# F-style mandolin: product brief

**Who and why**
- Players moving up from a first instrument want an acoustic F-style mandolin (scrolled body, two points) that they can keep in trim themselves.
- It is played at home and on small stages, in the lap or on a strap.

**What it must do**
- Eight strings in four pairs, tuned G3, D4, A4, E5.
- Scale length 350 mm ± 5 mm, the usual standard.
- At least two octaves (24 frets) on the highest pair.
- String height at the twelfth fret adjustable from 1.0 to 2.3 mm on every pair, without tools.
- Tuning by finger and thumb, at most 0.1 N·m at full string pull. The pitch must stay when the player lets go.
- The neck's bow must be correctable with common hand tools, as rooms go from dry winters to damp summers.

**What it must fit**
- Stock loop-end string sets: 0.25, 0.36, 0.61 and 0.97 mm, pulling 750 N in all at pitch.
- Our stocked case, 720 mm long and 270 mm wide inside.
- A strap with a 5 mm leather tab at the tail end, jerked with 50 N.

**Limits**
- Mass with strings: 1.25 kg at most.
- Volume: 600 a year.
- Works cost: 650 euros at most.

**Who makes it**
- A small stringed-instrument workshop with four bench hands, so skilled hand time is the bottleneck.
- No dedicated tool may cost more than 5,000 euros.

---

## What 750 N does to a light wooden box

The strings set the load cases.

- **Each string:** 750 / 8 = 94 N. On a 6 mm post that is 750 / 8 × 3 = 281 N·mm.
- **Neck joint:** the strings pass 39 mm above the middle of the joint, so it carries 750 × 0.039 = 29 N·m, permanently.
- **Bridge:** the strings reach it at 6° and leave it at 12°. They press it with 750 × (sin 6° + sin 12°), about 235 N, and with about 250 N at the highest setting.
- **Neck:** the strings run about 12 mm in front of its neutral line and bow it with 9 N·m.

## Where the pull goes

| Question | Chosen | Rejected, and why |
| --- | --- | --- |
| String anchorage | Steel tailpiece screwed to a tail block | Bridge glued to the top: 750 N acting 18 mm up on a 113 × 9 mm foot peels the glue with about 9 MPa |
| Neck joint | Tapered dovetail, glued | Glued butt joint: 29 N·m on a 36 × 35 mm face gives 4 MPa of lasting tension on end grain, which glues poorly |
| Tuning | Worm gear, 18:1 | Plain pegs: 281 N·mm before friction, against 100 allowed |
| Tuner layout | Four posts a side at 23 mm | Eight in a row: 92 mm longer, about 790 mm in a 720 mm case |
| String height | Saddle on two threaded wheels | One-piece bridge: has to be filed or shimmed |
| Arched plates | Routed on both faces | Carved by hand: at a day per pair, 600 pairs would take most of three bench hands, and a day's labour would eat a third or more of the 650 euros |

## A rim that turns tighter than maple will bend

The sides are 2.3 mm maple, 35 mm high. Bent to a 25 mm radius, the main side's skin stretches by about 1.15 / 26 = 4.4 %. The scroll's inner curl would need 11 %. There the sides become 0.8 mm veneer (0.4 / 10.9 = 3.7 %), and the head block is built out 1.5 mm to meet them.

The top and back end flush with the inside of the sides, and a 2.3 × 5 mm plastic binding covers their edges. The plates are therefore glued to the blocks and to 6 mm wide linings. Four dowels in the end blocks place them.

The spruce top is 4.8 mm thick at the crown and thins to 2.7 mm toward the edge, where it flexes. Two tone bars run under the bridge's feet and spread the load. The blocks are mahogany, lighter than maple.

## A neck that can be pulled back

A 5 mm steel rod dips to 12 mm under the fingerboard, about 7 mm behind the neutral line. To cancel the strings it needs roughly 750 × 12 / 7 = 1,300 N, or 91 MPa on the thread's 14.2 mm² stress area. Its nut takes a 5 mm hex key under a cover with three screws. The price is a neck with only about 3.4 mm of wood under the rod's slot.

The neck leans back 5.5°, which brings the strings 18 mm above the crown at the bridge and makes room there for the height adjustment. The board carries 29 frets. The last ones sit on a tongue under the A and E pairs only.

## Height by wheel, pitch by worm

The wheels move the saddle 2 mm either way. At the twelfth fret, halfway along the string, that is 1 mm. Between the wheels the saddle is 8 mm wide and 9.5 mm deep. At 250 N its bending moment is 2,240 N·mm and its stress 19 MPa. At the 7 mm depth of its ends it would be 34 MPa.

The worm has one start and a lead angle of 4.8°, so it holds wherever friction exceeds about 0.08. Each worm sits in two forked lugs of a bent plate, and the long prongs are curled over its shaft.

## Pieces, materials and processes

| Pieces | Material | Process and what it asks |
| --- | --- | --- |
| Top; back | Spruce; maple | Routed on both faces; gentle slopes and a flat gluing rim |
| Sides | Maple | Strip bent hot; chains of arcs, only the lower point's short piece straight |
| Blocks; tone bars; riser, filler | Mahogany; spruce; maple | Routed from board; round inside corners |
| Neck | Maple | Routed on angle fixtures; rod slot straight in plan |
| Fingerboard; bridge base, saddle | Rosewood | Routed; fret slots sawn |
| Frets | Nickel silver | Cut from drawn wire |
| Point tips, spacer; dots; dowels | ABS; acrylic; beech | Cut from strip or rod |
| Head veneer | Maple, painted black | Routed from sheet |
| Pad under the strings at the tailpiece | Felt | Cut from sheet |
| Bindings | ABS | Strip bent warm; the scroll's piece routed flat |
| String nut, pickguard, rod cover | ABS | Routed or milled from sheet |
| Buttons | Acrylic | Injection-moulded; a slide for the hole |
| Tuner posts, bushings, worm wheels, thumbwheels, rod nut, end pin | Brass C360 | Turned; teeth hobbed |
| Worms, bridge posts | Free-cutting steel | Turned; flats milled |
| Tailpiece, its cover | Steel S355 | Laser-cut, bent and plated |
| Tuner plates, bracket | Steel DC01 | Laser-cut, bent and finished |
| Truss rod; anchor | Steel S355; S235 | Threaded and bent; a plug weld locks the anchor |

The tool limit rules out press tools for the sheet parts. The buttons, at 4,800 a year, are the one family given a mould. Kerfed lining, screws, washers, lock nuts and strings are bought.

## From rim to strings

1. Glue the sides to the blocks; add point tips, linings and dowels.
2. Glue the tone bars to the top and the top to the rim.
3. Lay the rod in the neck, then glue in the filler and the head veneer.
4. Drop the neck into its mortise from the front, glue on the back, then bind the edges.
5. Glue on the riser, the finished fingerboard and the string nut. Scrape and lacquer the body and neck as one.
6. Press in the bushings and screw on the tuner strips. Fit the rod cover, tailpiece and end pin.
7. Set the bridge, string up, fit the pickguard and slide on the tailpiece cover.

## Against the brief

| Target | Verdict |
| --- | --- |
| Four pairs, stock strings | Met: eight hooks and posts. The 750 N path is open: the stresses in the dovetail, tailpiece and top must be worked out before release, then tested strung |
| Scale 350 ± 5 mm | Met: 350.5 mm |
| 24 frets | Met: 29 |
| 1.0 to 2.3 mm at fret 12 | Met as drawn: even the least favourable pairs reach 0.7 and 2.6 mm. That leaves about 0.5 mm at the bridge for the neck's set and the top's sinking; to be measured strung, and the bridge base's height changed if it falls short. Turning the wheels at full pull is stiff; easing the strings first helps |
| 0.1 N·m at the button | To be tested: 281 / 18 = 16 N·mm before friction, about 80 with a friction coefficient of 0.15 |
| Pitch stays | To be tested: the 4.8° lead should lock |
| Bow correctable | Hex key and screwdriver suffice, but one G and one E string must be slackened to reach two of the cover's screws; the range is to be tested |
| Case 720 × 270 mm | Met: 698 × 255 mm, end pin included |
| Strap, 50 N | To be tested: the end pin's groove is 8 mm out, so the screw sees 50 × 8 / 6 = 67 N. The groove is 5.7 mm wide at its mouth but round, so the 5 mm tab sinks in only 0.7 mm unless its edge gives; if it slips off, the groove must be widened |
| 1.25 kg | Met: about 1.1 kg |
| 600 a year | Processes chosen for it; bench hours still to be timed |
| 650 euros | Not costed. Routed plates, plastic trim and laser-cut sheet serve it |
| Tools, 5,000 euros each | Not shown: the button mould and its slide need a quote; above the limit, the buttons must be cut from rod |

Weak spots:

- Only the strings hold the bridge, so a knock can shift it and it must be set again.
- The bare edge of each post's cross hole takes the string; wear there needs a test, or the edge must be rounded, which isn't in the model yet.
- Scraping and lacquering stay handwork, and belong in the bench hours to be timed.

design.py (build123d, millimetres) builds the pieces and their assembly, and ends with product, the parts list, where each made piece names the folder of its shop programs. Its other words: bodies: what moves as one, the first standing still; joins: how the copies of a body hold; joints: a tree, each at 0 in the pose drawn; holds_by: the pair that keeps a setting, or hand, or load; stops: copies that meet at the end of a range; couples: gears, screws, belts and cables; followers: pushed along until they touch; cables: drawn only; order: each copy with the way it comes from, and how far; show: about six seconds of the product at work; stands: false if it is held, hung or bolted down; comes_out: pulls right out; yearly: how many are made in a year; spec: the ratings, loads, sizes and flows of such a product. Part 1 of 2:

FILE: design.py
"""F-style mandolin. Body frame: x toward the treble side, y from the tail to the head, z out of the top."""
from functools import cache
from math import acos, atan, cos, degrees, pi, radians, sin, sqrt, tan

from build123d import *


# Outlines are lists of steps: a length runs straight, (radius, angle) turns left, (0, angle) is a corner.

# Body
DEPTH, EDGE, WALL = 45, 5, 2.3  # at the rim; edge of the plates and height of the binding; sides and binding
RIB = DEPTH - 2 * EDGE
JOINT_Y = 309  # shoulders of the neck
# Inner face of the sides, anticlockwise from the neck
SLOT = [13.6, (19, -101), (17, -45)]
EYE = [(12, -45), (23, -29), (0.8, -166), (9, 52)]
CURL = [(9, 30), (9, 63)]
BOUT = [12, (45, 22.5), (163, 30)]
BASS = [(10.5, 77), (25, 88), (31, 117), (46, 26), (42, -77.5), (249, 12), (121, 65), *BOUT[::-1]]
POINT = [(3.5, -52.5), 27]
WAIST = [(44, -47.5), 31, (101, 49.5), 27, (43, -63)]
SHOULDER = [(36, -77), 25.6]
TIP_TURN = 129
LAP = 14  # the main side runs on behind the lower point
THIN = 0.8  # the sides are veneer in the tight turns of the scroll, where the head block is built out under them
DOVETAIL_W, DOVETAIL_R, FLANK_L, FLANK_ANGLE = 14, 5.5, 12, 14  # at the narrowest, at the foot of the heel
DOVETAIL_TAPER, DOVETAIL_ROOM = 3, 0.5  # the flanks wedge in the head block and draw the shoulders tight; all else is clear
GLUE = 0.05  # glue line in the joints
LINING_W, LINING_H, KERF_W, KERF_PITCH, KERF_WEB = 6, 10, 1, 7, 1  # stock kerfed lining
DOWEL_D, DOWEL_L, DOWEL_IN, DOWEL_Y = 3, 6, 2, (9, 275)  # they locate top and back on the end blocks
TAIL_BLOCK_HALF, TAIL_BLOCK_T, BLOCK_END = 25, 14, 5
HEAD_BLOCK_REACH, UPPER_BLOCK_REACH, LOWER_BLOCK_REACH = 338, 29, 34  # along the sides
ARCH = [(260, -15), (180, 15)]  # from the crown to the flat border
ARCH_Y, ARCH_RUN, HOLLOW_R = 140, 32, 99  # middle, straight part of the crown, reach of the hollow
TOP_T, BACK_T = 4.8, 4.5  # at the crown; they thin to 2.7 and 2.5 in the recurve
F_START = (84, 154, 242)
F_HOLE = [(22, 22), (156, 11.5), (12, 42), (0, 91), (9, -240), (14, -67), (220, 11.5), (0, -41), (78, 36), (8, 34),
          (0, 128), (7, -199), (9, -90), (17, -52), (178, -9)]
BAR_L, BAR_W, BAR_H, BAR_END, BAR_LEAN, BAR_SPLAY = 180, 6, 8, 2.5, 4.5, 4  # tone bars

# Neck: y = 0 at the nut, z = 0 under the fingerboard
SCALE, FRETS, PITCH, TAPER = 350.5, 29, 5.5, 1.5
NUT_Y, NUT_Z = 496.5, -9.5
NUT_W, NUT_T, NUT_H, NUT_SEAT = 28, 5, 6.6, 5.9
NUT_FALL = 7  # of its notches toward the head, so that the strings leave from the front edge
NECK_T, HEEL_T, HEEL_Y, HEEL_R, FOOT_R = 16.5, 19, -149, 18, 15
BOARD_T, BOARD_BINDING = 5, 1.5
BOARD = [252.5, (2.5, 86), (10, -41), (11, 37), (7, -82), 14, (11, 183)]
FRET_W, FRET_H, FRET_BEVEL = 1.4, 0.8, 30  # stock narrow mandolin fret wire
TANG_W, TANG_H, TANG_ROOM, SLOT_W, SLOT_DEPTH = 0.5, 1.4, 0.3, 0.6, 1.8  # the wire's tang, and the standard 0.023 inch slot
BARB_W = 0.8
DOT_D, DOT_T, DOTS = 5, 1.5, [(3, 0), (5, 0), (7, 0), (10, 0), (12, -9.5), (12, 9.5), (15, 0)]
RISER_W, RISER_END = 36, 248
ROD_D, ROD_Z, ROD_SEAT, ROD_OUT, ROD_THREAD, ROD_PITCH = 5, -6, -12, 8, 15, 0.8  # truss rod, at the seat of its washer
ROD_RISE, ROD_SLOPE_L, ROD_R, ROD_LEVEL_L = 5, 38, 770, 55  # it dips to the back of the neck
ANCHOR_W, ANCHOR_T, ANCHOR_THREAD, WASHER_D, WASHER_T = 12, 5, 6, 10, 1  # what it bears on at heel and head
ROD_SLOT, WASHER_SLOT, KEY_SLOT, POCKET_DEPTH, POCKET_L, VENEER_SLOT_L = 5.2, (13.2, 4), 9, 5.3, 40, 28
ROD_NUT_D, ROD_NUT_L, KEY_AF, KEY_DEPTH = 8, 15, 5.1, 5  # for a 5 mm hex key

# Headstock: y = 0 behind the nut, z = 0 under the veneer
HEAD_ANGLE, HEAD_T, VENEER_T = 14, 13.5, 1.5
THROAT_R, THROAT_TURN = 39, 51
HEAD_SIDE = [(THROAT_R, -THROAT_TURN), (0, 62), (255, -10)]
HEAD_SCROLL = [(117, -34.5), (0, 143.5), (15, -79), (8.5, -62), (1.3, -162), (9, 83), (10.5, 80), (18, 110), (117, -19)]
HEAD_HOOK = [(95, -41), (23, 31), (8, 119), (2.5, 100), (0, 25), (3.5, -198)]
COVER_START, COVER_T = (13, 0.6, 90), 1.5
ROD_COVER = [9, (6, 40), (26, -32), 6, (4.8, 82)]
COVER_SCREWS = [(-9, 5), (9, 5), (0, 32.5)]
SCREW_PILOT, SCREW_CLEAR, BOLT_CLEAR = 1.6, 2.4, 3.4  # for 2.2 mm screws, and for M3

# Tuners: z = 0 on the back of the headstock
POST_X, POST_Y, POST_PITCH = 14.5, 45.5, 23
POST_D, POST_L, POST_CHAMFER, WAIST_Z, WAIST_D, WAIST_R, STRING_HOLE = 6, 25, 0.6, 21.5, 4.8, 3, 1.5
JOURNAL_D, JOURNAL_BORE, SQUARE, SQUARE_BORE, SQUARE_R = 5, 5.2, 4, 4.05, 1
POST_TAP, POST_TAP_PITCH, POST_TAP_L = 2.5, 0.45, 7
BUSH_D, BUSH_L, BUSH_BORE, FLANGE_D, FLANGE_T, BUSH_HOLE = 8.1, 8, 6.1, 11, 1.5, 8  # shank and bore
PLATE_T, PLATE_W, PLATE_R, PLATE_END, PLATE_SCREW_Y, LUG_W = 1.5, 11, 3, 4.5, -8.5, 10
MODULE, TEETH, BACKLASH, WHEEL_W, HUB_D, HUB_L, END_PLAY = 0.5, 18, 0.1, 4.4, 7, 2.5, 0.2
WORM_PD, WORM_L, COLLAR_D, PIVOT_L = 6, 9, 4.6, 2
PRONG_W, PRONG_CURL, HORN_L = 1.5, 120, 1.5  # the long prong of each lug is curled over the worm's shaft
SHAFT_D, SHAFT_FLAT, SHAFT_IN = 3.5, 1.2, 8
BUTTON, BUTTON_X, TOP_BUTTON_X, BUTTON_NECK = [(42, 6), (3, 168), (42, 6)], 40.5, 47.5, 6

BRIDGE_L, BRIDGE_W, BRIDGE_TOP, PLATFORM_L, WING_T, RELIEF_L = 113, 9, 20.5, 72, 3.5, 28
STUD_X, STUD_D, STUD_PITCH, STUD_L, STUD_IN, STUD_CLEAR = 29, 3, 0.5, 16, 5, 3.5  # the saddle has room to tilt on them
STUD_FOOT_D, STUD_FOOT_L, STUD_HOLE, STUD_RELIEF = 4.5, 4.7, 4.4, (2.3, 1.1)  # a knurled foot stands on the floor of its hole
THUMB_D, THUMB_T, TRAVEL = 12, 3, 2
SADDLE_L, SADDLE_W, SADDLE_T, CREST_H, CREST_W, NOTCH = 68, 9, 7, 1.3, 2.5, 0.5
BELLY_L, BELLY_H, BELLY_R = 43, 2.5, 1  # the saddle is deeper between the thumbwheels
SET_BACK, CREST_STEPS = 3, [-1.5, 0.5, -1, 1]  # intonation of the bridge, and of the G, D, A and E pairs
GAUGES = [0.97, 0.61, 0.36, 0.25]
AT_NUT, AT_SADDLE, AT_HOOKS = (6.9, 2.1), (11.1, 2.9), (7.2, 3.2)  # from pair to pair, and within a pair

# Tailpiece: z = 0 under its deck
TAIL_T, TAIL_R, TAIL_RISE, DECK_L, DECK_W = 1.5, 2.3, 9.5, 40, 32  # under the cover
RAIL_ANGLE, RAIL_H, RAIL_START, RAIL_CHAMFER = 84, 5, 2, 1.5
FELT_W, FELT_L, FELT_T = 29, 8, 2  # the strings sink into it at the front of the deck
HOOK_ROWS, HOOK_W, HOOK_GAP, HOOK_ANGLE, HOOK_TIP = (13, 23), 2, 1, 40, 3.5
TAIL_SCREWS, TAIL_TIP_R, PIN_Z = [(-10, -11), (10, -11), (0, -32)], 5, -21
LID_T, LID_R, LID_HALF, LID_L, EAR_Y, EAR_R = 0.5, 0.8, 20, 57, 44.3, 3.4
SKIRT_ANGLE, SKIRT_H, SKIRT_START = 108, 4, 4  # each skirt is bent 0.3 into its flared rail, which draws the cover down
SKIRT_GRIP, SKIRT_END_H = (16, 32), 0.5  # it is that deep only in its middle; the slanted nose leads it onto the rail
LIP_H = 3.5  # a lip at the rear stops the cover against the rails' ends
SCALLOPS = [(17, 44), (12, 50), (7, 51.5), (4, 55), (0, LID_L)]
PIN_D, PIN_L, PIN_NECK, PIN_BORE, COVE_R, COVE_Z = 12, 16, 8, 3.2, 3, 8

# Pickguard, in the neck's frame
GUARD_START, GUARD_T, GUARD_Z, GUARD_BEVEL = (21.5, -323, 4), 2.5, -2.6, 1
GUARD = [(215, -11), (27, 138), 22, (35, -63), (0, 128), (30, -79), 24]
GUARD_SCREW, SPACER_D = (24.5, -210.5), 6
BRACKET_AT, BRACKET_W, BRACKET_T, BRACKET_R, BRACKET_ARM, BRACKET_Z = 154, 12, 2, 3, 29, -10  # along the waist side from the lower point


def steps_of(steps):
    """Each step as (length, angle, signed radius)."""
    return [(s[0] * radians(abs(s[1])), s[1], s[0] * (1 if s[1] > 0 else -1)) if isinstance(s, tuple) else (s, 0, 0) for s in steps]


def run_length(steps):
    return sum(s[0] for s in steps_of(steps))


def share(step, part):
    return (step[0], step[1] * part) if isinstance(step, tuple) else step * part


def ahead(pose, steps):
    """Where the steps lead from pose (x, y, heading)."""
    x, y, heading = pose
    for length, angle, radius in steps_of(steps):
        chord = 2 * radius * sin(radians(angle / 2)) if angle else length
        x, y = x + chord * cos(radians(heading + angle / 2)), y + chord * sin(radians(heading + angle / 2))
        heading += angle
    return x, y, heading


def behind(pose, steps):
    """Where the steps must start to end at pose."""
    x, y, heading = ahead((*pose[:2], pose[2] + 180), [(s[0], -s[1]) if isinstance(s, tuple) else s for s in steps[::-1]])
    return x, y, heading - 180


def beside(pose, right=0):
    return Vector(pose[0] + right * sin(radians(pose[2])), pose[1] - right * cos(radians(pose[2])))


def path(pose, steps, right=0):
    """The lines and arcs of the steps, offset to their right."""
    edges = []
    for step in steps:
        a, mid, b = (beside(ahead(pose, [share(step, part)]), right) for part in (0, 0.5, 1))
        if run_length([step]):
            edges.append(Edge.make_three_point_arc(a, mid, b) if isinstance(step, tuple) else Edge.make_line(a, b))
        pose = ahead(pose, [step])
    return edges


def shifted(pose, steps, right):
    """(pose, steps) of the parallel to the right."""
    return (*tuple(beside(pose, right))[:2], pose[2]), [(abs(radius + right), angle) if angle else length for length, angle, radius in steps_of(steps)]


def backward(edges):
    return [Edge.make_three_point_arc(e @ 1, e @ 0.5, e @ 0) if e.geom_type == GeomType.CIRCLE else Edge.make_line(e @ 1, e @ 0) for e in edges[::-1]]


def flipped(edges):
    """The other half of a symmetric outline."""
    return backward([e.mirror(Plane.YZ) for e in edges])


def outline(*items):
    """The face inside these edges and points, with straight lines across the gaps."""
    ends = [(i @ 0, i @ 1) if isinstance(i, Edge) else (Vector(i), Vector(i)) for i in items]
    gaps = [Edge.make_line(a[1], b[0]) for a, b in zip(ends, ends[1:] + ends[:1]) if (a[1] - b[0]).length > 1e-5]
    face = Face(Wire([i for i in items if isinstance(i, Edge)] + gaps))
    return face if face.normal_at().Z > 0 else -face


def band(pose, steps, width):
    """A bent strip, seen on edge; it lies to the right of the steps."""
    return outline(*path(pose, steps, width), *backward(path(pose, steps)))


def stretch(start, end):
    """(pose, steps) of the rim between two distances from the tail."""
    pose, at, steps = RIM_START, BASS_END, []
    for step in RIM:
        length = run_length([step])
        if length:
            before, upto = (min(max((d - at) / length, 0), 1) for d in (start, end))
            pose = ahead(pose, [share(step, before)])
            steps += [share(step, upto - before)] * (upto - before > 1e-6)
        elif at < start + 1e-6:
            pose = ahead(pose, [step])
        elif at < end - 1e-6:
            steps.append(step)
        at += length
    return pose, steps


def k_factor(radius, thickness):
    return 0.38 if radius <= thickness else 0.43


def allowance(angle, radius, thickness):
    """The flat length of a bend in sheet."""
    return radians(angle) * (radius + k_factor(radius, thickness) * thickness)


def half_width(y):
    return NUT_W / 2 - y * tan(radians(TAPER))


def fret_y(n):
    return -SCALE * (1 - 2 ** (-n / 12))


def string_x(k, spacing):
    return (k // 2 - 1.5) * spacing[0] + (k % 2 - 0.5) * spacing[1]


RIM = [*SLOT, *EYE, *CURL, *BASS, *BOUT, *POINT, (0, TIP_TURN), *WAIST, (0, TIP_TURN), *SHOULDER]
RIM_START = behind((0, WALL, 0), SLOT + EYE + CURL + BASS)
BASS_END = -run_length(SLOT + EYE + CURL + BASS)
SLOT_END, EYE_END, CURL_START = BASS_END + run_length(SLOT), -run_length(CURL + BASS), -run_length(CURL[1:] + BASS)
MAIN_START, BOUT_END = -run_length(BASS[1:]), run_length(BOUT)
LOWER_POINT = BOUT_END + run_length(POINT)
UPPER_POINT = LOWER_POINT + run_length(WAIST)
TREBLE_END = UPPER_POINT + run_length(SHOULDER)
ARCH_R, ARCH_H = ahead((0, 0, 0), ARCH)[0], -ahead((0, 0, 0), ARCH)[1]

NECK = Pos(0, NUT_Y, NUT_Z) * Rot(-PITCH, 0, 0)  # in the body's frame
HEAD = Pos(0, NUT_T, 0) * Rot(-HEAD_ANGLE, 0, 0)  # in the neck's frame
ROD = Pos(0, ROD_SEAT, ROD_Z) * Rot(ROD_RISE, 0, 0)  # in the neck's frame
DECK = Pos(0, TAIL_R, 0) * Rot(TAIL_RISE, 0, 0) * Pos(0, 0, TAIL_R)
SADDLE_Y = (NECK * Pos(0, -SCALE, BOARD_T + FRET_H)).position.Y - SET_BACK
SADDLE_Z = BRIDGE_TOP + TRAVEL + THUMB_T
POSTS = [(side * POST_X, POST_Y + k * POST_PITCH) for side in (-1, 1) for k in range(4)]
PLATE_SCREWS = [PLATE_SCREW_Y + k * POST_PITCH for k in range(5)]
HELIX = degrees(atan(MODULE / sqrt(WORM_PD**2 - MODULE**2)))
WHEEL_PD = MODULE * TEETH / cos(radians(HELIX))
LEAD = pi * WHEEL_PD / TEETH
WORM_Y, WORM_Z = (WHEEL_PD + WORM_PD) / 2, PLATE_T + END_PLAY + HUB_L + WHEEL_W / 2
BOARD_START = (-NUT_W / 2, 0, 270 - TAPER)
BOARD_EDGE = [*BOARD, -ahead(BOARD_START, BOARD)[1] / cos(radians(TAPER))]

# Bent strips: pose, steps, thickness (to the right of the steps), height
MAIN_SIDE = (stretch(MAIN_START, BOUT_END)[0], [*BASS[1:], *BOUT, LAP], WALL, RIB)
SCROLL_SIDE = (*shifted(*stretch(BASS_END, SLOT_END), WALL - THIN), THIN, RIB)
CURL_SIDE = (*shifted(*stretch(CURL_START, MAIN_START), WALL - THIN), THIN, RIB)
WAIST_SIDE = (*stretch(LOWER_POINT, UPPER_POINT), WALL, RIB)
SHOULDER_SIDE = (*stretch(UPPER_POINT, TREBLE_END), WALL, RIB)
MAIN_BINDING = (*stretch(EYE_END, LOWER_POINT), WALL, EDGE)
WAIST_BINDING = (*WAIST_SIDE[:3], EDGE)
SHOULDER_BINDING = (*SHOULDER_SIDE[:3], EDGE)
FINGERBOARD_BINDING = (BOARD_START, BOARD_EDGE, -BOARD_BINDING, BOARD_T)

# Linings: from and to along the rim
BASS_LINING, BOUT_LINING = (-HEAD_BLOCK_REACH + 1, -TAIL_BLOCK_HALF - 1), (TAIL_BLOCK_HALF + 1, BOUT_END)
WAIST_LINING = (LOWER_POINT + LOWER_BLOCK_REACH + 1, UPPER_POINT - UPPER_BLOCK_REACH - 1)


def bracket_frame():
    """On the pickguard's underside over the side: x along the bracket's bend, y outward."""
    pose = stretch(LOWER_POINT + BRACKET_AT, UPPER_POINT)[0]
    spot, out, guard = beside(pose, WALL), beside((0, 0, pose[2]), 1), Plane(NECK * Pos(0, 0, GUARD_Z))
    along = out.cross(guard.z_dir)
    screw = Plane(spot + Vector(0, 0, BRACKET_Z), x_dir=along, z_dir=out)
    corner = guard.intersect(Axis(screw.origin, screw.y_dir))
    return Plane(corner, x_dir=along, z_dir=guard.z_dir).location, screw.location


BRACKET, BRACKET_SCREW = bracket_frame()
BRACKET_FOOT = BRACKET.inverse() * BRACKET_SCREW
BRACKET_BEND = degrees(acos(Plane(BRACKET_FOOT).z_dir.Z))
GUARD_BOLT = BRACKET * Pos(0, -BRACKET_ARM, 0)

# Pilot holes: place (z out of the wood), diameter, depth
TAIL_FACE = Rot(90, 0, 0)
TAIL_PILOTS = [(TAIL_FACE * Pos(x, z), 2.1, 12.5) for x, z in [*TAIL_SCREWS, (0, PIN_Z)]]
BRACKET_PILOT = [(BRACKET_SCREW, SCREW_PILOT, 9)]
GUARD_PILOT = [(NECK * Pos(*GUARD_SCREW, GUARD_Z), SCREW_PILOT, 19)]
RIM_LEVEL = Pos(0, 0, -DEPTH + EDGE)
RIM_FACES = [Pos(0, 0, -EDGE), RIM_LEVEL * Rot(0, 180, 0)]
TAIL_SEATS, HEAD_SEATS = ([(face * Pos(0, y), DOWEL_D + 2 * GLUE, DOWEL_L - DOWEL_IN) for face in RIM_FACES] for y in DOWEL_Y)
TOP_SEATS, BACK_SEATS = ([(Pos(0, y, -up * EDGE) * Rot(90 + 90 * up, 0, 0), DOWEL_D + 2 * GLUE, DOWEL_IN + 0.3) for y in DOWEL_Y] for up in (1, -1))


def in_frame(pilots, frame):
    return [(frame.inverse() * place, d, depth) for place, d, depth in pilots]


def drills(pilots):
    """The room that a drill with a 118 degree point leaves."""
    bits = []
    for place, d, depth in pilots:
        section = outline((0, 2), (0, -depth - 0.3 * d), (d / 2, -depth), (d / 2, 2))
        bits.append(place * Solid.revolve(Plane.XZ * section, 360, Axis.Z))
    return bits


def prism(face, height, pilots=()):
    with BuildPart() as piece:
        extrude(face, amount=height, dir=(0, 0, 1))
        if pilots:
            add(drills(pilots), mode=Mode.SUBTRACT)
    return piece.part


# ---------------------------------------------------------------- body

def make_strip(strip, pilots=()):
    """A side or binding, bent on a form."""
    pose, steps, thickness, height = strip
    return prism(band(pose, steps, thickness), height, pilots)


def make_lining(run, pilots=()):
    """A length of kerfed strip; it bends in the thin webs that lie against the side."""
    cuts = [stretch(run[0] + (k + 0.5) * KERF_PITCH, run[1])[0] for k in range(int((run[1] - run[0]) / KERF_PITCH))]
    with BuildSketch() as lining:
        add(band(*stretch(*run), -LINING_W))
        with Locations(*[Pos(x, y) * Rot(0, 0, heading) * Pos(0, KERF_WEB) for x, y, heading in cuts]):
            Rectangle(KERF_W, LINING_W, align=(Align.CENTER, Align.MIN), mode=Mode.SUBTRACT)
    return prism(lining.face(), LINING_H, pilots)


def make_dowel():
    with BuildPart() as dowel:
        Cylinder(DOWEL_D / 2, DOWEL_L, align=(Align.CENTER, Align.CENTER, Align.MAX))
    return dowel.part


MAIN_SIDE_PILOTS = in_frame(TAIL_PILOTS, RIM_LEVEL)
TAIL_BLOCK_PILOTS = in_frame(TAIL_PILOTS + TAIL_SEATS, RIM_LEVEL)
WAIST_SIDE_PILOTS = in_frame(BRACKET_PILOT, RIM_LEVEL)
WAIST_LINING_PILOTS = in_frame(BRACKET_PILOT, Pos(0, 0, -EDGE - LINING_H))
HEAD_BLOCK_PILOTS = in_frame(GUARD_PILOT + HEAD_SEATS, RIM_LEVEL)
POINT_SIDE_START = ahead(stretch(BOUT_END, LOWER_POINT)[0], POINT[:1])


def make_point_side():
    """Straight, mitred against the main side."""
    with BuildPart() as side:
        with BuildSketch():
            add(band(ahead(POINT_SIDE_START, [-WALL]), [POINT[1] + WALL], WALL))
            add(band(ahead(stretch(BOUT_END, LOWER_POINT)[0], [-LAP]), [2 * LAP], WALL), mode=Mode.SUBTRACT)
            add(band(ahead(stretch(BOUT_END, LOWER_POINT)[0], [-LAP]), [2 * LAP], -LAP), mode=Mode.SUBTRACT)
        extrude(amount=RIB)
    return side.part


def tip_section():
    reach = WALL * tan(radians(TIP_TURN / 2))
    return [(0, 0), (0, -WALL), (reach, -WALL), tuple(beside((0, 0, TIP_TURN), WALL))[:2]]


def make_point_tip():
    """Sides and bindings butt against it."""
    return prism(outline(*tip_section()), DEPTH)


def make_scroll_binding():
    """Routed flat, with the cusp of the scroll's eye."""
    outer = path(*stretch(BASS_END, BASS_END + run_length(SLOT + EYE[:1])), WALL)
    return prism(outline(*path(*stretch(BASS_END, EYE_END)), beside(MAIN_BINDING[0], WALL), *backward(outer)), EDGE)


def flank(height, wider=0, longer=0):
    """The treble half of the dovetail, from its shoulder inward, at a height over the foot of the heel."""
    x = DOVETAIL_W / 2 + DOVETAIL_R + height * tan(radians(DOVETAIL_TAPER)) + wider
    return path((x, JOINT_Y, 180), [(DOVETAIL_R, 90 + FLANK_ANGLE), FLANK_L + longer, (DOVETAIL_R, -90 - FLANK_ANGLE)])


def dovetail(height, wider=0, longer=0):
    """From the treble shoulder round the tenon to the bass shoulder."""
    return flank(height, wider, longer) + flipped(flank(height, wider, longer))

def wedge(longer=0):
    """The tenon, or the mortise, over the height of the head block."""
    return Solid.make_loft([Pos(0, 0, height) * outline(*dovetail(height, 0, longer)).outer_wire() for height in (0, RIB)], ruled=True)


def shoulder(pose):
    """Where a side's gluing face meets the shoulders of the neck."""
    return pose[0] + (JOINT_Y - pose[1]) / tan(radians(pose[2])), JOINT_Y


TREBLE_SHOULDER = shoulder(ahead(RIM_START, RIM))
TENON_ROOM = dovetail(RIB, DOVETAIL_ROOM / 2, DOVETAIL_ROOM)  # in the top and the riser


def block_face(start, end, depth):
    pose, steps = stretch(start, end)
    return outline(*path(pose, steps), beside(ahead(pose, steps), -depth), beside(pose, -depth))


def make_tail_block():
    return prism(block_face(-TAIL_BLOCK_HALF, TAIL_BLOCK_HALF, TAIL_BLOCK_T), RIB, TAIL_BLOCK_PILOTS)


def make_upper_block():
    return prism(block_face(UPPER_POINT - UPPER_BLOCK_REACH, UPPER_POINT + UPPER_BLOCK_REACH, BLOCK_END), RIB)


def make_lower_block():
    pose, steps = stretch(LOWER_POINT, LOWER_POINT + LOWER_BLOCK_REACH)
    lap = path(stretch(BOUT_END, LOWER_POINT)[0], [LAP + 3], WALL)[0]
    root = Axis(lap).intersect(Axis(path(POINT_SIDE_START, POINT[1:])[0]))
    return prism(outline(root, *path(pose, steps), beside(ahead(pose, steps), -BLOCK_END), lap @ 1), RIB)


def head_block_face():
    treble = stretch(UPPER_POINT + UPPER_BLOCK_REACH + 1, TREBLE_END)
    slot, curl = path(*SCROLL_SIDE[:2]), path(*stretch(CURL_START, MAIN_START - 3), WALL - THIN)
    a, b = slot[-1] @ 1, curl[0] @ 0
    eye = Edge.make_three_point_arc(a, (a + b) / 2 + (b - a).rotate(Axis.Z, 90) / 2, b)  # round-ended
    scroll = path(*stretch(MAIN_START, -HEAD_BLOCK_REACH))
    return outline(*path(*treble), TREBLE_SHOULDER, shoulder(SCROLL_SIDE[0]), *slot, eye, *curl, *scroll, beside(treble[0], -BLOCK_END))


def make_head_block():
    with BuildPart() as block:
        add(prism(head_block_face(), RIB, HEAD_BLOCK_PILOTS))
        add(wedge(DOVETAIL_ROOM), mode=Mode.SUBTRACT)
    return block.part


def hollow(thickness):
    """The inner arch, from the crown to the gluing rim."""
    return Edge.make_tangent_arc((0, ARCH_H - thickness), (1, 0), (HOLLOW_R, -EDGE))


@cache
def arched_blank(thickness):
    """A billet of two book-matched boards, carved on both faces."""
    half = [*path((0, ARCH_H, 0), [*ARCH, ARCH_R]), *backward([hollow(thickness), Edge.make_line((HOLLOW_R, -EDGE), (2 * ARCH_R, -EDGE))])]
    with BuildPart() as blank:
        extrude(Plane.XZ.offset(-ARCH_Y) * outline(*half), amount=ARCH_RUN / 2, both=True)
        extrude(Plane.XZ.offset(-ARCH_Y) * outline(*flipped(half)), amount=ARCH_RUN / 2, both=True)
        for way in (-1, 1):
            y = ARCH_Y + way * ARCH_RUN / 2
            revolve(Plane.XZ.offset(-y) * outline(*half), Axis((0, y, 0), (0, 0, way)), 180)
    return blank.part


def f_holes():
    edges = path(F_START, F_HOLE)
    edges.append(Edge.make_tangent_arc(edges[-1] @ 1, edges[-1] % 1, edges[0] @ 0))
    return [outline(*edges), outline(*flipped(edges))]


def top_face():
    return outline(*path(RIM_START, RIM), TREBLE_SHOULDER, *TENON_ROOM, shoulder(RIM_START))


def back_face():
    """With the button that covers the heel"""
    nose = (NECK.inverse() * Pos(0, JOINT_Y, EDGE - DEPTH)).position.Y
    reach = (HEEL_Y - HEEL_R - nose) / cos(radians(PITCH))
    half = path((half_width(nose), JOINT_Y, 90), [reach - FOOT_R, (FOOT_R, 90)])
    return outline(*path(RIM_START, RIM), *half, *flipped(half))


def make_top():
    with BuildPart() as top:
        add(arched_blank(TOP_T))
        with BuildSketch():
            add(top_face())
            add(f_holes(), mode=Mode.SUBTRACT)
        extrude(amount=2 * ARCH_H, both=True, mode=Mode.INTERSECT)
        add(drills(GUARD_PILOT + TOP_SEATS), mode=Mode.SUBTRACT)
    return top.part


def make_back():
    with BuildPart() as back:
        add(arched_blank(BACK_T).mirror(Plane.XY))
        extrude(back_face(), amount=2 * ARCH_H, both=True, mode=Mode.INTERSECT)
        add(drills(BACK_SEATS), mode=Mode.SUBTRACT)
    return back.part


def tone_bar_face():
    """Its glued edge follows the hollow of the top."""
    radius = hollow(TOP_T).radius - GLUE
    glued = path((0, -GLUE, 0), [ARCH_RUN / 2, (radius, -degrees((BAR_L - ARCH_RUN) / 2 / radius))])
    end = glued[-1] @ 1 - Vector(0, BAR_END)
    half = [*glued, Edge.make_line(glued[-1] @ 1, end), *backward([Edge.make_tangent_arc((0, -BAR_H), (1, 0), end)])]
    return outline(*half, *flipped(half))


def make_tone_bar():
    with BuildPart() as bar:
        extrude(tone_bar_face(), amount=BAR_W / 2, both=True)
    return bar.part


def riser_face():
    return outline((-RISER_W / 2, RISER_END), (RISER_W / 2, RISER_END), (RISER_W / 2, JOINT_Y), *TENON_ROOM, (-RISER_W / 2, JOINT_Y))


def make_riser():
    with BuildPart() as riser:
        extrude(riser_face(), amount=2 * ARCH_H)
        split(bisect_by=Plane(NECK), keep=Keep.BOTTOM)
        add(arched_blank(TOP_T), mode=Mode.SUBTRACT)
    return riser.part


# ---------------------------------------------------------------- neck

def head_face():
    start = (half_width(NUT_T), 0, 90)
    return outline(*path(start, HEAD_SIDE + HEAD_SCROLL), *flipped(path(start, HEAD_SIDE + HEAD_HOOK)))


def neck_section(back, up, depth, flat, rise, half=lambda point: half_width(point.Y)):
    """A U across the neck: its back is flat to x = +-flat and rounds into the flanks rise higher."""
    x, top, turn = Vector(1, 0, 0), back + up * depth, back + up * rise
    edges = [Edge.make_line(back - x * flat, back + x * flat), Edge.make_line(top + x * half(top), top - x * half(top))]
    for way in (x, -x):
        edges.append(Edge.make_bezier(back + way * flat, back + way * half(back), turn + way * half(turn), weights=[1, sqrt(0.5), 1]))
        edges.append(Edge.make_line(turn + way * half(turn), top + way * half(top)))
    return Face(Wire(edges))


EAR_STATION = THROAT_R * sin(radians(THROAT_TURN))


@cache
def neck_blank():
    """The carved shape, before slots and holes."""
    up, head, body = Vector(0, 0, 1), Plane(HEAD), Plane(NECK.inverse())
    at_nut = neck_section(Vector(0, NUT_T, -NECK_T), up, NECK_T, 0.5, NECK_T - 2)
    throat = [at_nut]
    for part in (0.25, 0.5, 0.75, 1):
        x, y, _ = ahead((half_width(NUT_T), 0, 90), [(THROAT_R, -THROAT_TURN * part)])
        depth = HEAD_T + (NECK_T - HEAD_T) * (1 - part) ** 1.5
        rise = 0.5 + (NECK_T - 2.5) * (1 - part) ** 1.2
        throat.append(neck_section(head.from_local_coords((0, y, -depth)), head.z_dir, depth, (x - 0.5) * part**1.5, rise, lambda _: x))
    heel = []
    for part in (0, 0.25, 0.5, 0.75, 1):
        way = up.rotate(Axis.X, 90 * part)
        back = Vector(0, HEEL_Y, -HEEL_T - HEEL_R) + way * HEEL_R
        flat = 0.5 + (half_width(HEEL_Y - HEEL_R) - FOOT_R - 0.5) * part**2
        heel.append(neck_section(back, way, DEPTH, flat, HEEL_T - 2 + (FOOT_R - HEEL_T + 2) * part**2))
    with BuildPart() as blank:
        loft(heel)
        extrude(heel[-1], amount=HEEL_R, dir=-up)
        split(bisect_by=Plane.XY, keep=Keep.BOTTOM)
        split(bisect_by=body.offset(EDGE - DEPTH), keep=Keep.TOP)
        split(bisect_by=Plane(body.from_local_coords((0, JOINT_Y, 0)), z_dir=body.y_dir), keep=Keep.TOP)
        add(NECK.inverse() * RIM_LEVEL * wedge())
        with BuildSketch(body.offset(-EDGE)):
            add(outline(*dovetail(RIB)))
        extrude(amount=DEPTH)
        split(bisect_by=Plane.XY, keep=Keep.BOTTOM)
        loft([neck_section(Vector(0, HEEL_Y, -HEEL_T), up, HEEL_T, 0.5, HEEL_T - 2), at_nut])
        loft(throat)
        with BuildSketch(head):
            add(head_face())
            split(bisect_by=Plane.XZ.offset(-EAR_STATION), keep=Keep.BOTTOM)
        extrude(amount=-HEAD_T)
    return blank.part


def rod_pocket():
    """Room for the washer, the nut and the key, in the rod's frame."""
    with BuildSketch() as pocket:
        with Locations((0, WASHER_SLOT[1] / 2)):
            RectangleRounded(*WASHER_SLOT, 1.6)
        with Locations((0, POCKET_L / 2)):
            SlotOverall(POCKET_L, KEY_SLOT, rotation=90)
    return pocket.face()


ROD_START, ROD_PATH = (ROD_SEAT, ROD_Z, 180 + ROD_RISE), [ROD_SLOPE_L, (ROD_R, -ROD_RISE), ROD_LEVEL_L]
ANCHOR_Y, ANCHOR_Z, _ = ahead(ROD_START, ROD_PATH)
ROD_TIP, WHOLE_ROD = ahead(ROD_START, [-ROD_OUT]), [ROD_OUT + ROD_SLOPE_L, ROD_PATH[1], ROD_LEVEL_L + ANCHOR_T - 1]
ROD_END = ahead(ROD_TIP, WHOLE_ROD)[0]
HEAD_BACK = HEAD * Pos(0, 0, -HEAD_T)
COVER_PILOTS = [(HEAD * Pos(x, y), SCREW_PILOT, 8) for x, y in COVER_SCREWS]
PLATE_PILOTS = [(HEAD_BACK * Pos(side * POST_X, POST_Y + y) * Rot(0, 180, 0), SCREW_PILOT, 9.5) for side in (-1, 1) for y in PLATE_SCREWS]


def make_neck():
    with BuildPart() as neck:
        add(neck_blank())
        bed = path(ROD_TIP, WHOLE_ROD, -ROD_SLOT / 2)
        extrude(Plane.YZ * outline(*bed, ((bed[-1] @ 1).X, 1), ((bed[0] @ 0).X, 1)), amount=ROD_SLOT / 2, both=True, mode=Mode.SUBTRACT)
        with BuildSketch():
            with Locations((0, ANCHOR_Y - ROD_SLOT / 2)):
                SlotCenterToCenter(ANCHOR_W, ROD_SLOT)
        extrude(amount=ANCHOR_Z - ANCHOR_W / 2, mode=Mode.SUBTRACT)
        extrude(ROD * Pos(0, 0, -POCKET_DEPTH) * rod_pocket(), amount=NECK_T, dir=Plane(ROD).z_dir, mode=Mode.SUBTRACT)
        add(drills(COVER_PILOTS + PLATE_PILOTS), mode=Mode.SUBTRACT)
        with Locations(*[HEAD * Pos(x, y) for x, y in POSTS]):
            Hole(BUSH_HOLE / 2, HEAD_T + 1)
    return neck.part


def make_truss_rod():
    """Threaded M5 at both ends: for the nut, and for the anchor, where a plug weld locks it."""
    line = Plane.YZ * Wire(path(ROD_TIP, WHOLE_ROD))
    with BuildPart() as rod:
        with BuildSketch(Plane(ROD * Pos(0, ROD_OUT, 0) * Rot(90, 0, 0))):
            Circle(ROD_D / 2)
        sweep(path=line)
    return rod.part


def make_anchor():
    with BuildPart() as anchor:
        Box(ANCHOR_W, ANCHOR_W, ANCHOR_T, align=(Align.CENTER, Align.CENTER, Align.MIN))
        Hole(ROD_D / 2)
    return anchor.part


def make_rod_nut():
    with BuildPart() as nut:
        Cylinder(ROD_NUT_D / 2, ROD_NUT_L, align=(Align.CENTER, Align.CENTER, Align.MIN))
        Hole(ROD_D / 2)
        with BuildSketch(Plane.XY.offset(ROD_NUT_L)):
            RegularPolygon(KEY_AF / 2, 6, major_radius=False)
        extrude(amount=-KEY_DEPTH, mode=Mode.SUBTRACT)
    return nut.part


FILLER_W = ROD_SLOT - 2 * GLUE


def filler_face():
    """The tightened rod presses up against its curved edge."""
    return outline(*path(ROD_START, [*ROD_PATH[:2], ROD_LEVEL_L - 1], ROD_D / 2), (ANCHOR_Y + 1, 0), (ROD_SEAT + ROD_Z * tan(radians(ROD_RISE)), 0))


def make_filler():
    with BuildPart() as filler:
        extrude(filler_face(), amount=FILLER_W / 2, both=True)
    return filler.part


def veneer_face():
    with BuildSketch() as veneer:
        add(head_face())
        SlotOverall(2 * VENEER_SLOT_L, KEY_SLOT, rotation=90, mode=Mode.SUBTRACT)
    return veneer.face()


def make_veneer():
    with BuildPart() as veneer:
        extrude(veneer_face(), amount=VENEER_T, dir=(0, 0, 1))
        with Locations(*POSTS):
            Hole(BUSH_D / 2 + GLUE)
        with Locations(*COVER_SCREWS):
            Hole(SCREW_CLEAR / 2)
    return veneer.part


def rod_cover_face():
    half = path(COVER_START, ROD_COVER)
    return outline(*half, *flipped(half))


def make_rod_cover():
    with BuildPart() as cover:
        extrude(rod_cover_face(), amount=COVER_T)
        with Locations(*COVER_SCREWS):
            Hole(SCREW_CLEAR / 2)
    return cover.part


@cache
def board_face(inset=BOARD_BINDING):
    return outline(*path(BOARD_START, BOARD_EDGE, -inset))


DOT_PLACES = [(x, (fret_y(n - 1) + fret_y(n)) / 2) for n, x in DOTS]


def make_fingerboard():
    with BuildPart() as board:
        extrude(board_face(), amount=BOARD_T)
        with Locations(*[(0, fret_y(n), BOARD_T) for n in range(1, FRETS + 1)]):
            Box(2 * NUT_W, SLOT_W, 2 * SLOT_DEPTH, mode=Mode.SUBTRACT)
        with Locations(*[(x, y, BOARD_T) for x, y in DOT_PLACES]):
            Hole(DOT_D / 2 + GLUE, DOT_T)
    return board.part


def board_span(n, width, inset):
    """From and to in x, of a strip of that width across the board at fret n."""
    cuts = [(board_face(inset) & Edge.make_line((-NUT_W, y), (NUT_W, y))).bounding_box() for y in (fret_y(n) - width / 2, fret_y(n) + width / 2)]
    return max(c.min.X for c in cuts), min(c.max.X for c in cuts)


def crown_span(n):
    return board_span(n, FRET_W, 0)


def tang_span(n):
    return board_span(n, BARB_W, BOARD_BINDING + TANG_ROOM)


def fret_face():
    tang = [(TANG_W / 2, -TANG_H), (BARB_W / 2, -TANG_H / 2), (TANG_W / 2, -TANG_H / 2), (TANG_W / 2, 0)]
    return outline(*[(-x, z) for x, z in tang[::-1]], *tang, Edge.make_three_point_arc((FRET_W / 2, 0), (0, FRET_H), (-FRET_W / 2, 0)))


def make_fret(n):
    """The crown runs over the binding and is bevelled to its edge; the tang is nipped back to the wood."""
    (left, right), (start, end), bevel = crown_span(n), tang_span(n), FRET_W * tan(radians(FRET_BEVEL))
    with BuildPart() as fret:
        extrude(Plane.YZ * fret_face(), amount=NUT_W, both=True)
        with BuildSketch(Plane.XZ):
            add(outline((left, 0), (start, 0), (start, -SLOT_DEPTH), (end, -SLOT_DEPTH), (end, 0), (right, 0), (right - bevel, FRET_W), (left + bevel, FRET_W)))
        extrude(amount=FRET_W, both=True, mode=Mode.INTERSECT)
    return fret.part


def make_dot():
    with BuildPart() as dot:
        Cylinder(DOT_D / 2, DOT_T)
    return dot.part


def notch_roots(spacing):
    """(x, z) of the 90 degree notches that centre the strings with their undersides at z = 0."""
    return [(string_x(k, spacing), -GAUGES[k // 2] * (sqrt(0.5) - 0.5)) for k in range(8)]


def notches(spacing, place):
    faces = [Plane.XZ.offset(-NUT_W) * outline((x, z), (x + 2, z + 2), (x - 2, z + 2)) for x, z in notch_roots(spacing)]
    return [place * Solid.extrude(face, (0, -2 * NUT_W, 0)) for face in faces]


NUT_SECTION = [(0, 0), (NUT_T, 0), (NUT_T, NUT_SEAT), (NUT_T / 2, NUT_H), (0, NUT_H)]
NUT_NOTCHES = Pos(0, 0, NUT_SEAT) * Rot(-NUT_FALL, 0, 0)


def make_nut():
    with BuildPart() as nut:
        extrude(Plane.YZ * outline(*NUT_SECTION), amount=NUT_W / 2, both=True)
        add(notches(AT_NUT, NUT_NOTCHES), mode=Mode.SUBTRACT)
    return nut.part


# ---------------------------------------------------------------- tuners

LUG_GAP, LUG_SLOT = PLATE_W + 2 * PLATE_T, SHAFT_D + 0.2
PRONG_L = radians(PRONG_CURL) * (LUG_SLOT + PRONG_W) / 2
PLATE_L = PLATE_SCREWS[-1] - PLATE_SCREWS[0] + 2 * PLATE_END
PLATE_Y = (PLATE_SCREWS[0] + PLATE_SCREWS[-1]) / 2


def make_tuner_plate(curled=True):
    """Each worm drops into two forked lugs, whose long prongs are then curled shut over its shaft."""
    channel = [WORM_Z - 2 * PLATE_T, (PLATE_T, 90), PLATE_W, (PLATE_T, 90), WORM_Z - 2 * PLATE_T]
    prongs = [band((-LUG_SLOT / 2, 0, 90), [(LUG_SLOT / 2, -PRONG_CURL) if curled else PRONG_L], -PRONG_W),
              band((LUG_SLOT / 2, 0, 90), [HORN_L], (LUG_W - LUG_SLOT) / 2)]
    with BuildPart() as plate:
        with BuildSketch():
            with Locations((0, PLATE_Y)):
                RectangleRounded(PLATE_W, PLATE_L, PLATE_R)
        extrude(amount=PLATE_T)
        for k in range(4):
            y = WORM_Y + k * POST_PITCH
            extrude(Plane.XZ.offset(-y) * band((-LUG_GAP / 2, WORM_Z, 270), channel, PLATE_T), amount=LUG_W / 2, both=True)
            with Locations((0, y, WORM_Z)):
                Cylinder(LUG_SLOT / 2, 2 * LUG_GAP, rotation=(0, 90, 0), mode=Mode.SUBTRACT)
            with BuildSketch(*[Plane.YZ.shift_origin((0, y, WORM_Z)).offset(x) for x in (-LUG_GAP / 2 - PLATE_T, LUG_GAP / 2)]):
                add(prongs)
            extrude(amount=PLATE_T)
        with Locations(*[(0, k * POST_PITCH) for k in range(4)]):
            Hole(JOURNAL_BORE / 2)
        with Locations(*[(0, y) for y in PLATE_SCREWS]):
            Hole(SCREW_CLEAR / 2)
    return plate.part


WORM_HALF = LUG_GAP / 2 - END_PLAY
GROOVE_DEPTH = 2.25 * MODULE
GROOVE_TIP = LEAD / 2 - 2.5 * MODULE * tan(radians(20))


def turned(*section):
    """A solid about z from its half section in (radius, z)."""
    return Solid.revolve(Plane.XZ * outline(*section), 360, Axis.Z)


def shaft_end(button_x):
    return button_x - POST_X - BUTTON_NECK + SHAFT_IN


def worm_section(button_x):
    r, collar, shaft, end = WORM_PD / 2 + MODULE, COLLAR_D / 2, SHAFT_D / 2, shaft_end(button_x)
    half = [(shaft, WORM_HALF), (collar, WORM_HALF), (collar, WORM_L / 2), (r, WORM_L / 2)]
    return [(shaft - 0.3, end), (shaft, end - 0.3), *half, *[(x, -z) for x, z in half[::-1]], (shaft, -WORM_HALF - PIVOT_L)]

def make_worm(button_x):
    """One left-hand start, so that anticlockwise raises the pitch; a flat for the button."""
    section, root = worm_section(button_x), WORM_PD / 2 - 1.25 * MODULE
    mouth = GROOVE_TIP / 2 + (GROOVE_DEPTH + 0.1) * tan(radians(20))
    groove = outline((root, -GROOVE_TIP / 2), (root + GROOVE_DEPTH + 0.1, -mouth), (root + GROOVE_DEPTH + 0.1, mouth), (root, GROOVE_TIP / 2))
    turn = Solid.sweep(Plane.XZ * groove, Edge.make_helix(LEAD, LEAD, root, lefthand=True), is_frenet=True)
    with BuildPart() as worm:
        add(turned((0, section[0][1]), *section, (0, section[-1][1])))
        for k in range(-4, 4):
            add(Pos(0, 0, k * LEAD) * turn, mode=Mode.SUBTRACT)
        with Locations((SHAFT_FLAT, 0, shaft_end(button_x) - SHAFT_IN)):
            Box(SHAFT_D, 2 * SHAFT_D, 2 * SHAFT_IN, align=(Align.MIN, Align.CENTER, Align.MIN), mode=Mode.SUBTRACT)
    return worm.part


def gear_face():
    """Involute teeth, 20 degrees; the first is on +x. The root is widened by its fillet."""
    pitch = WHEEL_PD / 2
    base, root, tip = pitch * cos(radians(20)), pitch - 1.25 * MODULE, pitch + MODULE
    roll = lambda r: tan(acos(min(base / r, 1))) - acos(min(base / r, 1))
    flank = lambda r, k, side: Vector(r, 0).rotate(Axis.Z, 360 * k / TEETH + side * degrees((LEAD / 2 - BACKLASH) / WHEEL_PD + roll(pitch) - roll(r) + 0.03 * (r == root)))
    items = []
    for k in range(TEETH):
        items.append(Edge.make_three_point_arc(*[flank(r, k, -1) for r in (root, pitch, tip)]))
        items.append(Edge.make_three_point_arc(*[flank(r, k, 1) for r in (tip, pitch, root)]))
    return outline(*items)


def make_wheel():
    """z = 0 in the middle of the teeth."""
    twist = -degrees(WHEEL_W * tan(radians(HELIX)) / (WHEEL_PD / 2))
    with BuildPart() as wheel:
        add(Solid.extrude_linear_with_rotation(Pos(0, 0, -WHEEL_W / 2) * Rot(0, 0, -twist / 2) * gear_face(), (0, 0, 0), (0, 0, WHEEL_W), twist))
        with Locations((0, 0, -WHEEL_W / 2)):
            Cylinder(HUB_D / 2, HUB_L, align=(Align.CENTER, Align.CENTER, Align.MAX))
        with BuildSketch():
            RectangleRounded(SQUARE_BORE, SQUARE_BORE, SQUARE_R)
        extrude(amount=2 * WHEEL_W, both=True, mode=Mode.SUBTRACT)
    return wheel.part


JOURNAL_L, SQUARE_L = PLATE_T + END_PLAY, HUB_L + WHEEL_W - 0.3
WAIST_HALF = sqrt(WAIST_R**2 - (WAIST_R - (POST_D - WAIST_D) / 2) ** 2)


def make_post():
    """z = 0 at the shoulder that bears on the plate."""
    r, end = POST_D / 2, -JOURNAL_L - SQUARE_L
    waist = Edge.make_three_point_arc((r, WAIST_Z - WAIST_HALF), (WAIST_D / 2, WAIST_Z), (r, WAIST_Z + WAIST_HALF))
    with BuildPart() as post:
        add(turned((0, -JOURNAL_L), (JOURNAL_D / 2, -JOURNAL_L), (JOURNAL_D / 2, 0), (r, 0), waist, (r, POST_L - POST_CHAMFER), (r - POST_CHAMFER, POST_L), (0, POST_L)))
        with BuildSketch(Plane.XY.offset(end)):
            RectangleRounded(SQUARE, SQUARE, SQUARE_R)
        extrude(amount=SQUARE_L)
        add(drills([(Pos(0, 0, end) * Rot(180, 0, 0), POST_TAP - POST_TAP_PITCH, POST_TAP_L + 1.5)]), mode=Mode.SUBTRACT)
        with Locations((0, 0, end)):
            Cylinder(POST_TAP / 2, 2 * POST_TAP_L, mode=Mode.SUBTRACT)
        with Locations((0, 0, WAIST_Z)):
            Cylinder(STRING_HOLE / 2, 2 * POST_D, rotation=(0, 90, 0), mode=Mode.SUBTRACT)
    return post.part


BUSH_SECTION = [(BUSH_D / 2 - 0.4, -BUSH_L), (BUSH_D / 2, -BUSH_L + 0.8), (BUSH_D / 2, 0), (FLANGE_D / 2, 0), (FLANGE_D / 2, FLANGE_T / 2), (FLANGE_D / 2 - 1, FLANGE_T)]


def make_bushing():
    """Knurled where it is pressed into the headstock."""
    with BuildPart() as bushing:
        add(turned((0, -BUSH_L), *BUSH_SECTION, (0, FLANGE_T)))
        Hole(BUSH_BORE / 2)
    return bushing.part


def button_blank():
    height = ahead((0, 0, 0), BUTTON)[1]
    with BuildPart() as blank:
        add(turned(*path((0, -height / 2, 0), BUTTON)))
        split(bisect_by=Plane.YZ.offset(-BUTTON_NECK), keep=Keep.TOP)
    return blank.part


def button_socket():
    with BuildPart() as socket:
        with BuildSketch(Plane.YZ.offset(-BUTTON_NECK)):
            Circle(SHAFT_D / 2 + GLUE)
            split(bisect_by=Plane.YZ.offset(SHAFT_FLAT + GLUE), keep=Keep.BOTTOM)
        extrude(amount=SHAFT_IN + 0.3)
    return socket.part


def make_button():
    with BuildPart() as button:
        add(button_blank())
        add(button_socket(), mode=Mode.SUBTRACT)
    return button.part


# ---------------------------------------------------------------- bridge

def bridge_face():
    """Two feet fitted to the arch, a platform and two wings."""
    arch = lambda x: Vector(x, ARCH_H - ARCH[0][0] + sqrt(ARCH[0][0] ** 2 - x * x))
    inner, outer = arch(RELIEF_L / 2), arch(BRIDGE_L / 2)
    wing = Edge.make_tangent_arc(outer + (0, WING_T), (-1, 0.1), (PLATFORM_L / 2, BRIDGE_TOP))
    half = [Edge.make_tangent_arc((0, ARCH_H + 1.5), (1, 0), inner), Edge.make_three_point_arc(inner, arch(STUD_X), outer), wing]
    return outline(*half, *flipped(half))


def make_bridge_base():
    with BuildPart() as base:
        extrude(Plane.XZ * bridge_face(), amount=BRIDGE_W / 2, both=True)
        with Locations(*[(x, 0, BRIDGE_TOP) for x in (-STUD_X, STUD_X)]):
            Hole(STUD_HOLE / 2, STUD_IN)
    return base.part


STUD_SECTION = [(STUD_D / 2 - 0.3, STUD_L), (STUD_D / 2, STUD_L - 0.3), (STUD_D / 2, STUD_FOOT_L + STUD_RELIEF[1]),
                (STUD_RELIEF[0] / 2, STUD_FOOT_L + STUD_RELIEF[1]), (STUD_RELIEF[0] / 2, STUD_FOOT_L),
                (STUD_FOOT_D / 2, STUD_FOOT_L), (STUD_FOOT_D / 2, 0.3), (STUD_FOOT_D / 2 - 0.3, 0)]


def make_stud():
    """Threaded M3 for the thumbwheel; the foot's knurl keeps it from turning with the wheel."""
    with BuildPart() as stud:
        add(turned((0, STUD_L), *STUD_SECTION, (0, 0)))
    return stud.part


def crest_face():
    with BuildSketch() as crest:
        with Locations(*[((k - 1.5) * AT_SADDLE[0], y) for k, y in enumerate(CREST_STEPS)]):
            RectangleRounded(AT_SADDLE[0] + CREST_W, CREST_W, 1)
    return crest.face()


def saddle_face():
    """Narrower between the two ends that sit on the thumbwheels."""
    half = path((0, 1 - SADDLE_W / 2, 0), [STUD_X - 7, (3.5, -31), (3.5, 31)])
    x, y = SADDLE_L / 2, (half[-1] @ 1).Y
    half += path((x - 2, y, 0), [(2, 90), SADDLE_W - 4, (2, 90)])
    return outline(*half, *flipped(half))


def make_saddle():
    """z = 0 on the thumbwheels."""
    seat = path((BELLY_L / 2, -2 * BELLY_H, 90), [2 * BELLY_H - BELLY_R, (BELLY_R, -90), SADDLE_L / 2, (0, -90), 2 * BELLY_H])
    with BuildPart() as saddle:
        extrude(Pos(0, 0, -BELLY_H) * saddle_face(), amount=BELLY_H + SADDLE_T)
        with BuildSketch(Plane.XZ):
            add(outline(*seat))
            mirror(about=Plane.YZ)
        extrude(amount=SADDLE_W, both=True, mode=Mode.SUBTRACT)
        extrude(Pos(0, 0, SADDLE_T) * crest_face(), amount=CREST_H, dir=(0, 0, 1))
        add(notches(AT_SADDLE, Pos(0, 0, SADDLE_T + CREST_H - NOTCH)), mode=Mode.SUBTRACT)
        with Locations((-STUD_X, 0), (STUD_X, 0)):
            Hole(STUD_CLEAR / 2)
    return saddle.part


def make_thumbwheel():
    """Knurled rim, tapped M3."""
    with BuildPart() as wheel:
        Cylinder(THUMB_D / 2, THUMB_T, align=(Align.CENTER, Align.CENTER, Align.MIN))
        Hole(STUD_D / 2)
    return wheel.part


# ---------------------------------------------------------------- tailpiece and pickguard

RAIL = [DECK_W / 2, (TAIL_R, RAIL_ANGLE), RAIL_H]
HOOKS = [(string_x(k, AT_HOOKS), HOOK_ROWS[k % 2]) for k in range(8)]
HOOK = [(TAIL_R, -HOOK_ANGLE), HOOK_TIP]
HOOK_FLAT = allowance(HOOK_ANGLE, TAIL_R, TAIL_T) + HOOK_TIP
LID_Z, LID_REAR = ahead((0, TAIL_T, 0), RAIL)[1], RAIL_START + LID_R  # the cover lies on the rails, with its lip against their ends


def tail_flange_face():
    """Seen from the tail, with z of the body upward."""
    (x, y), tip = TAIL_SCREWS[1], TAIL_SCREWS[2][1]
    with BuildSketch() as flange:
        half = [Edge.make_line((DECK_W / 2, y - 2), (DECK_W / 2, 0))]
        nose = path((0, tip - TAIL_TIP_R, 0), [(TAIL_TIP_R, 60)])
        add(outline(*nose, *half, *flipped(nose + half)))
    return flange.face()


def make_tailpiece():
    """Eight hooks lean toward the tail; the cover slides on two flared rails."""
    flange = Plane(DECK.inverse() * TAIL_FACE)
    with BuildPart() as tail:
        extrude(Plane.YZ * band((DECK_L, 0, 180), [DECK_L, (TAIL_R, 90 - TAIL_RISE)], TAIL_T), amount=DECK_W / 2, both=True)
        with BuildSketch(flange):
            add(tail_flange_face())
            with Locations(*TAIL_SCREWS, (0, PIN_Z)):
                Circle(PIN_BORE / 2, mode=Mode.SUBTRACT)
        extrude(amount=TAIL_T)
        extrude(Plane.XZ.offset(-DECK_L) * band((0, TAIL_T, 0), RAIL, TAIL_T), amount=DECK_L - RAIL_START, dir=(0, -1, 0))
        chamfer(tail.edges().filter_by_position(Axis.Y, RAIL_START, RAIL_START).sort_by(Axis.Z)[-1], RAIL_CHAMFER)
        mirror(about=Plane.YZ)
        for x, y in HOOKS:
            with Locations((x, y, 0)):
                Box(HOOK_W + 2 * HOOK_GAP, HOOK_FLAT + HOOK_GAP, 3 * TAIL_T, align=(Align.CENTER, Align.MAX, Align.CENTER), mode=Mode.SUBTRACT)
            extrude(Plane.YZ.offset(x) * band((y, TAIL_T, 180), HOOK, -TAIL_T), amount=HOOK_W / 2, both=True)
    return tail.part


def lid_face():
    """The flat of the cover, with two ears and a scalloped front."""
    with BuildSketch() as lid:
        front = [Edge.make_three_point_arc(*SCALLOPS[k:k + 3]) for k in (0, 2)]
        add(outline((0, LID_REAR), (LID_HALF, LID_REAR), (LID_HALF, EAR_Y), *front))
        with Locations((LID_HALF, EAR_Y)):
            Circle(EAR_R)
        mirror(about=Plane.YZ)
    return lid.face()


def skirt_face():
    """x from the end of its bend."""
    return outline((0, SKIRT_START), (SKIRT_END_H, SKIRT_START), *[(SKIRT_H, y) for y in SKIRT_GRIP], (SKIRT_END_H, DECK_L), (0, DECK_L))
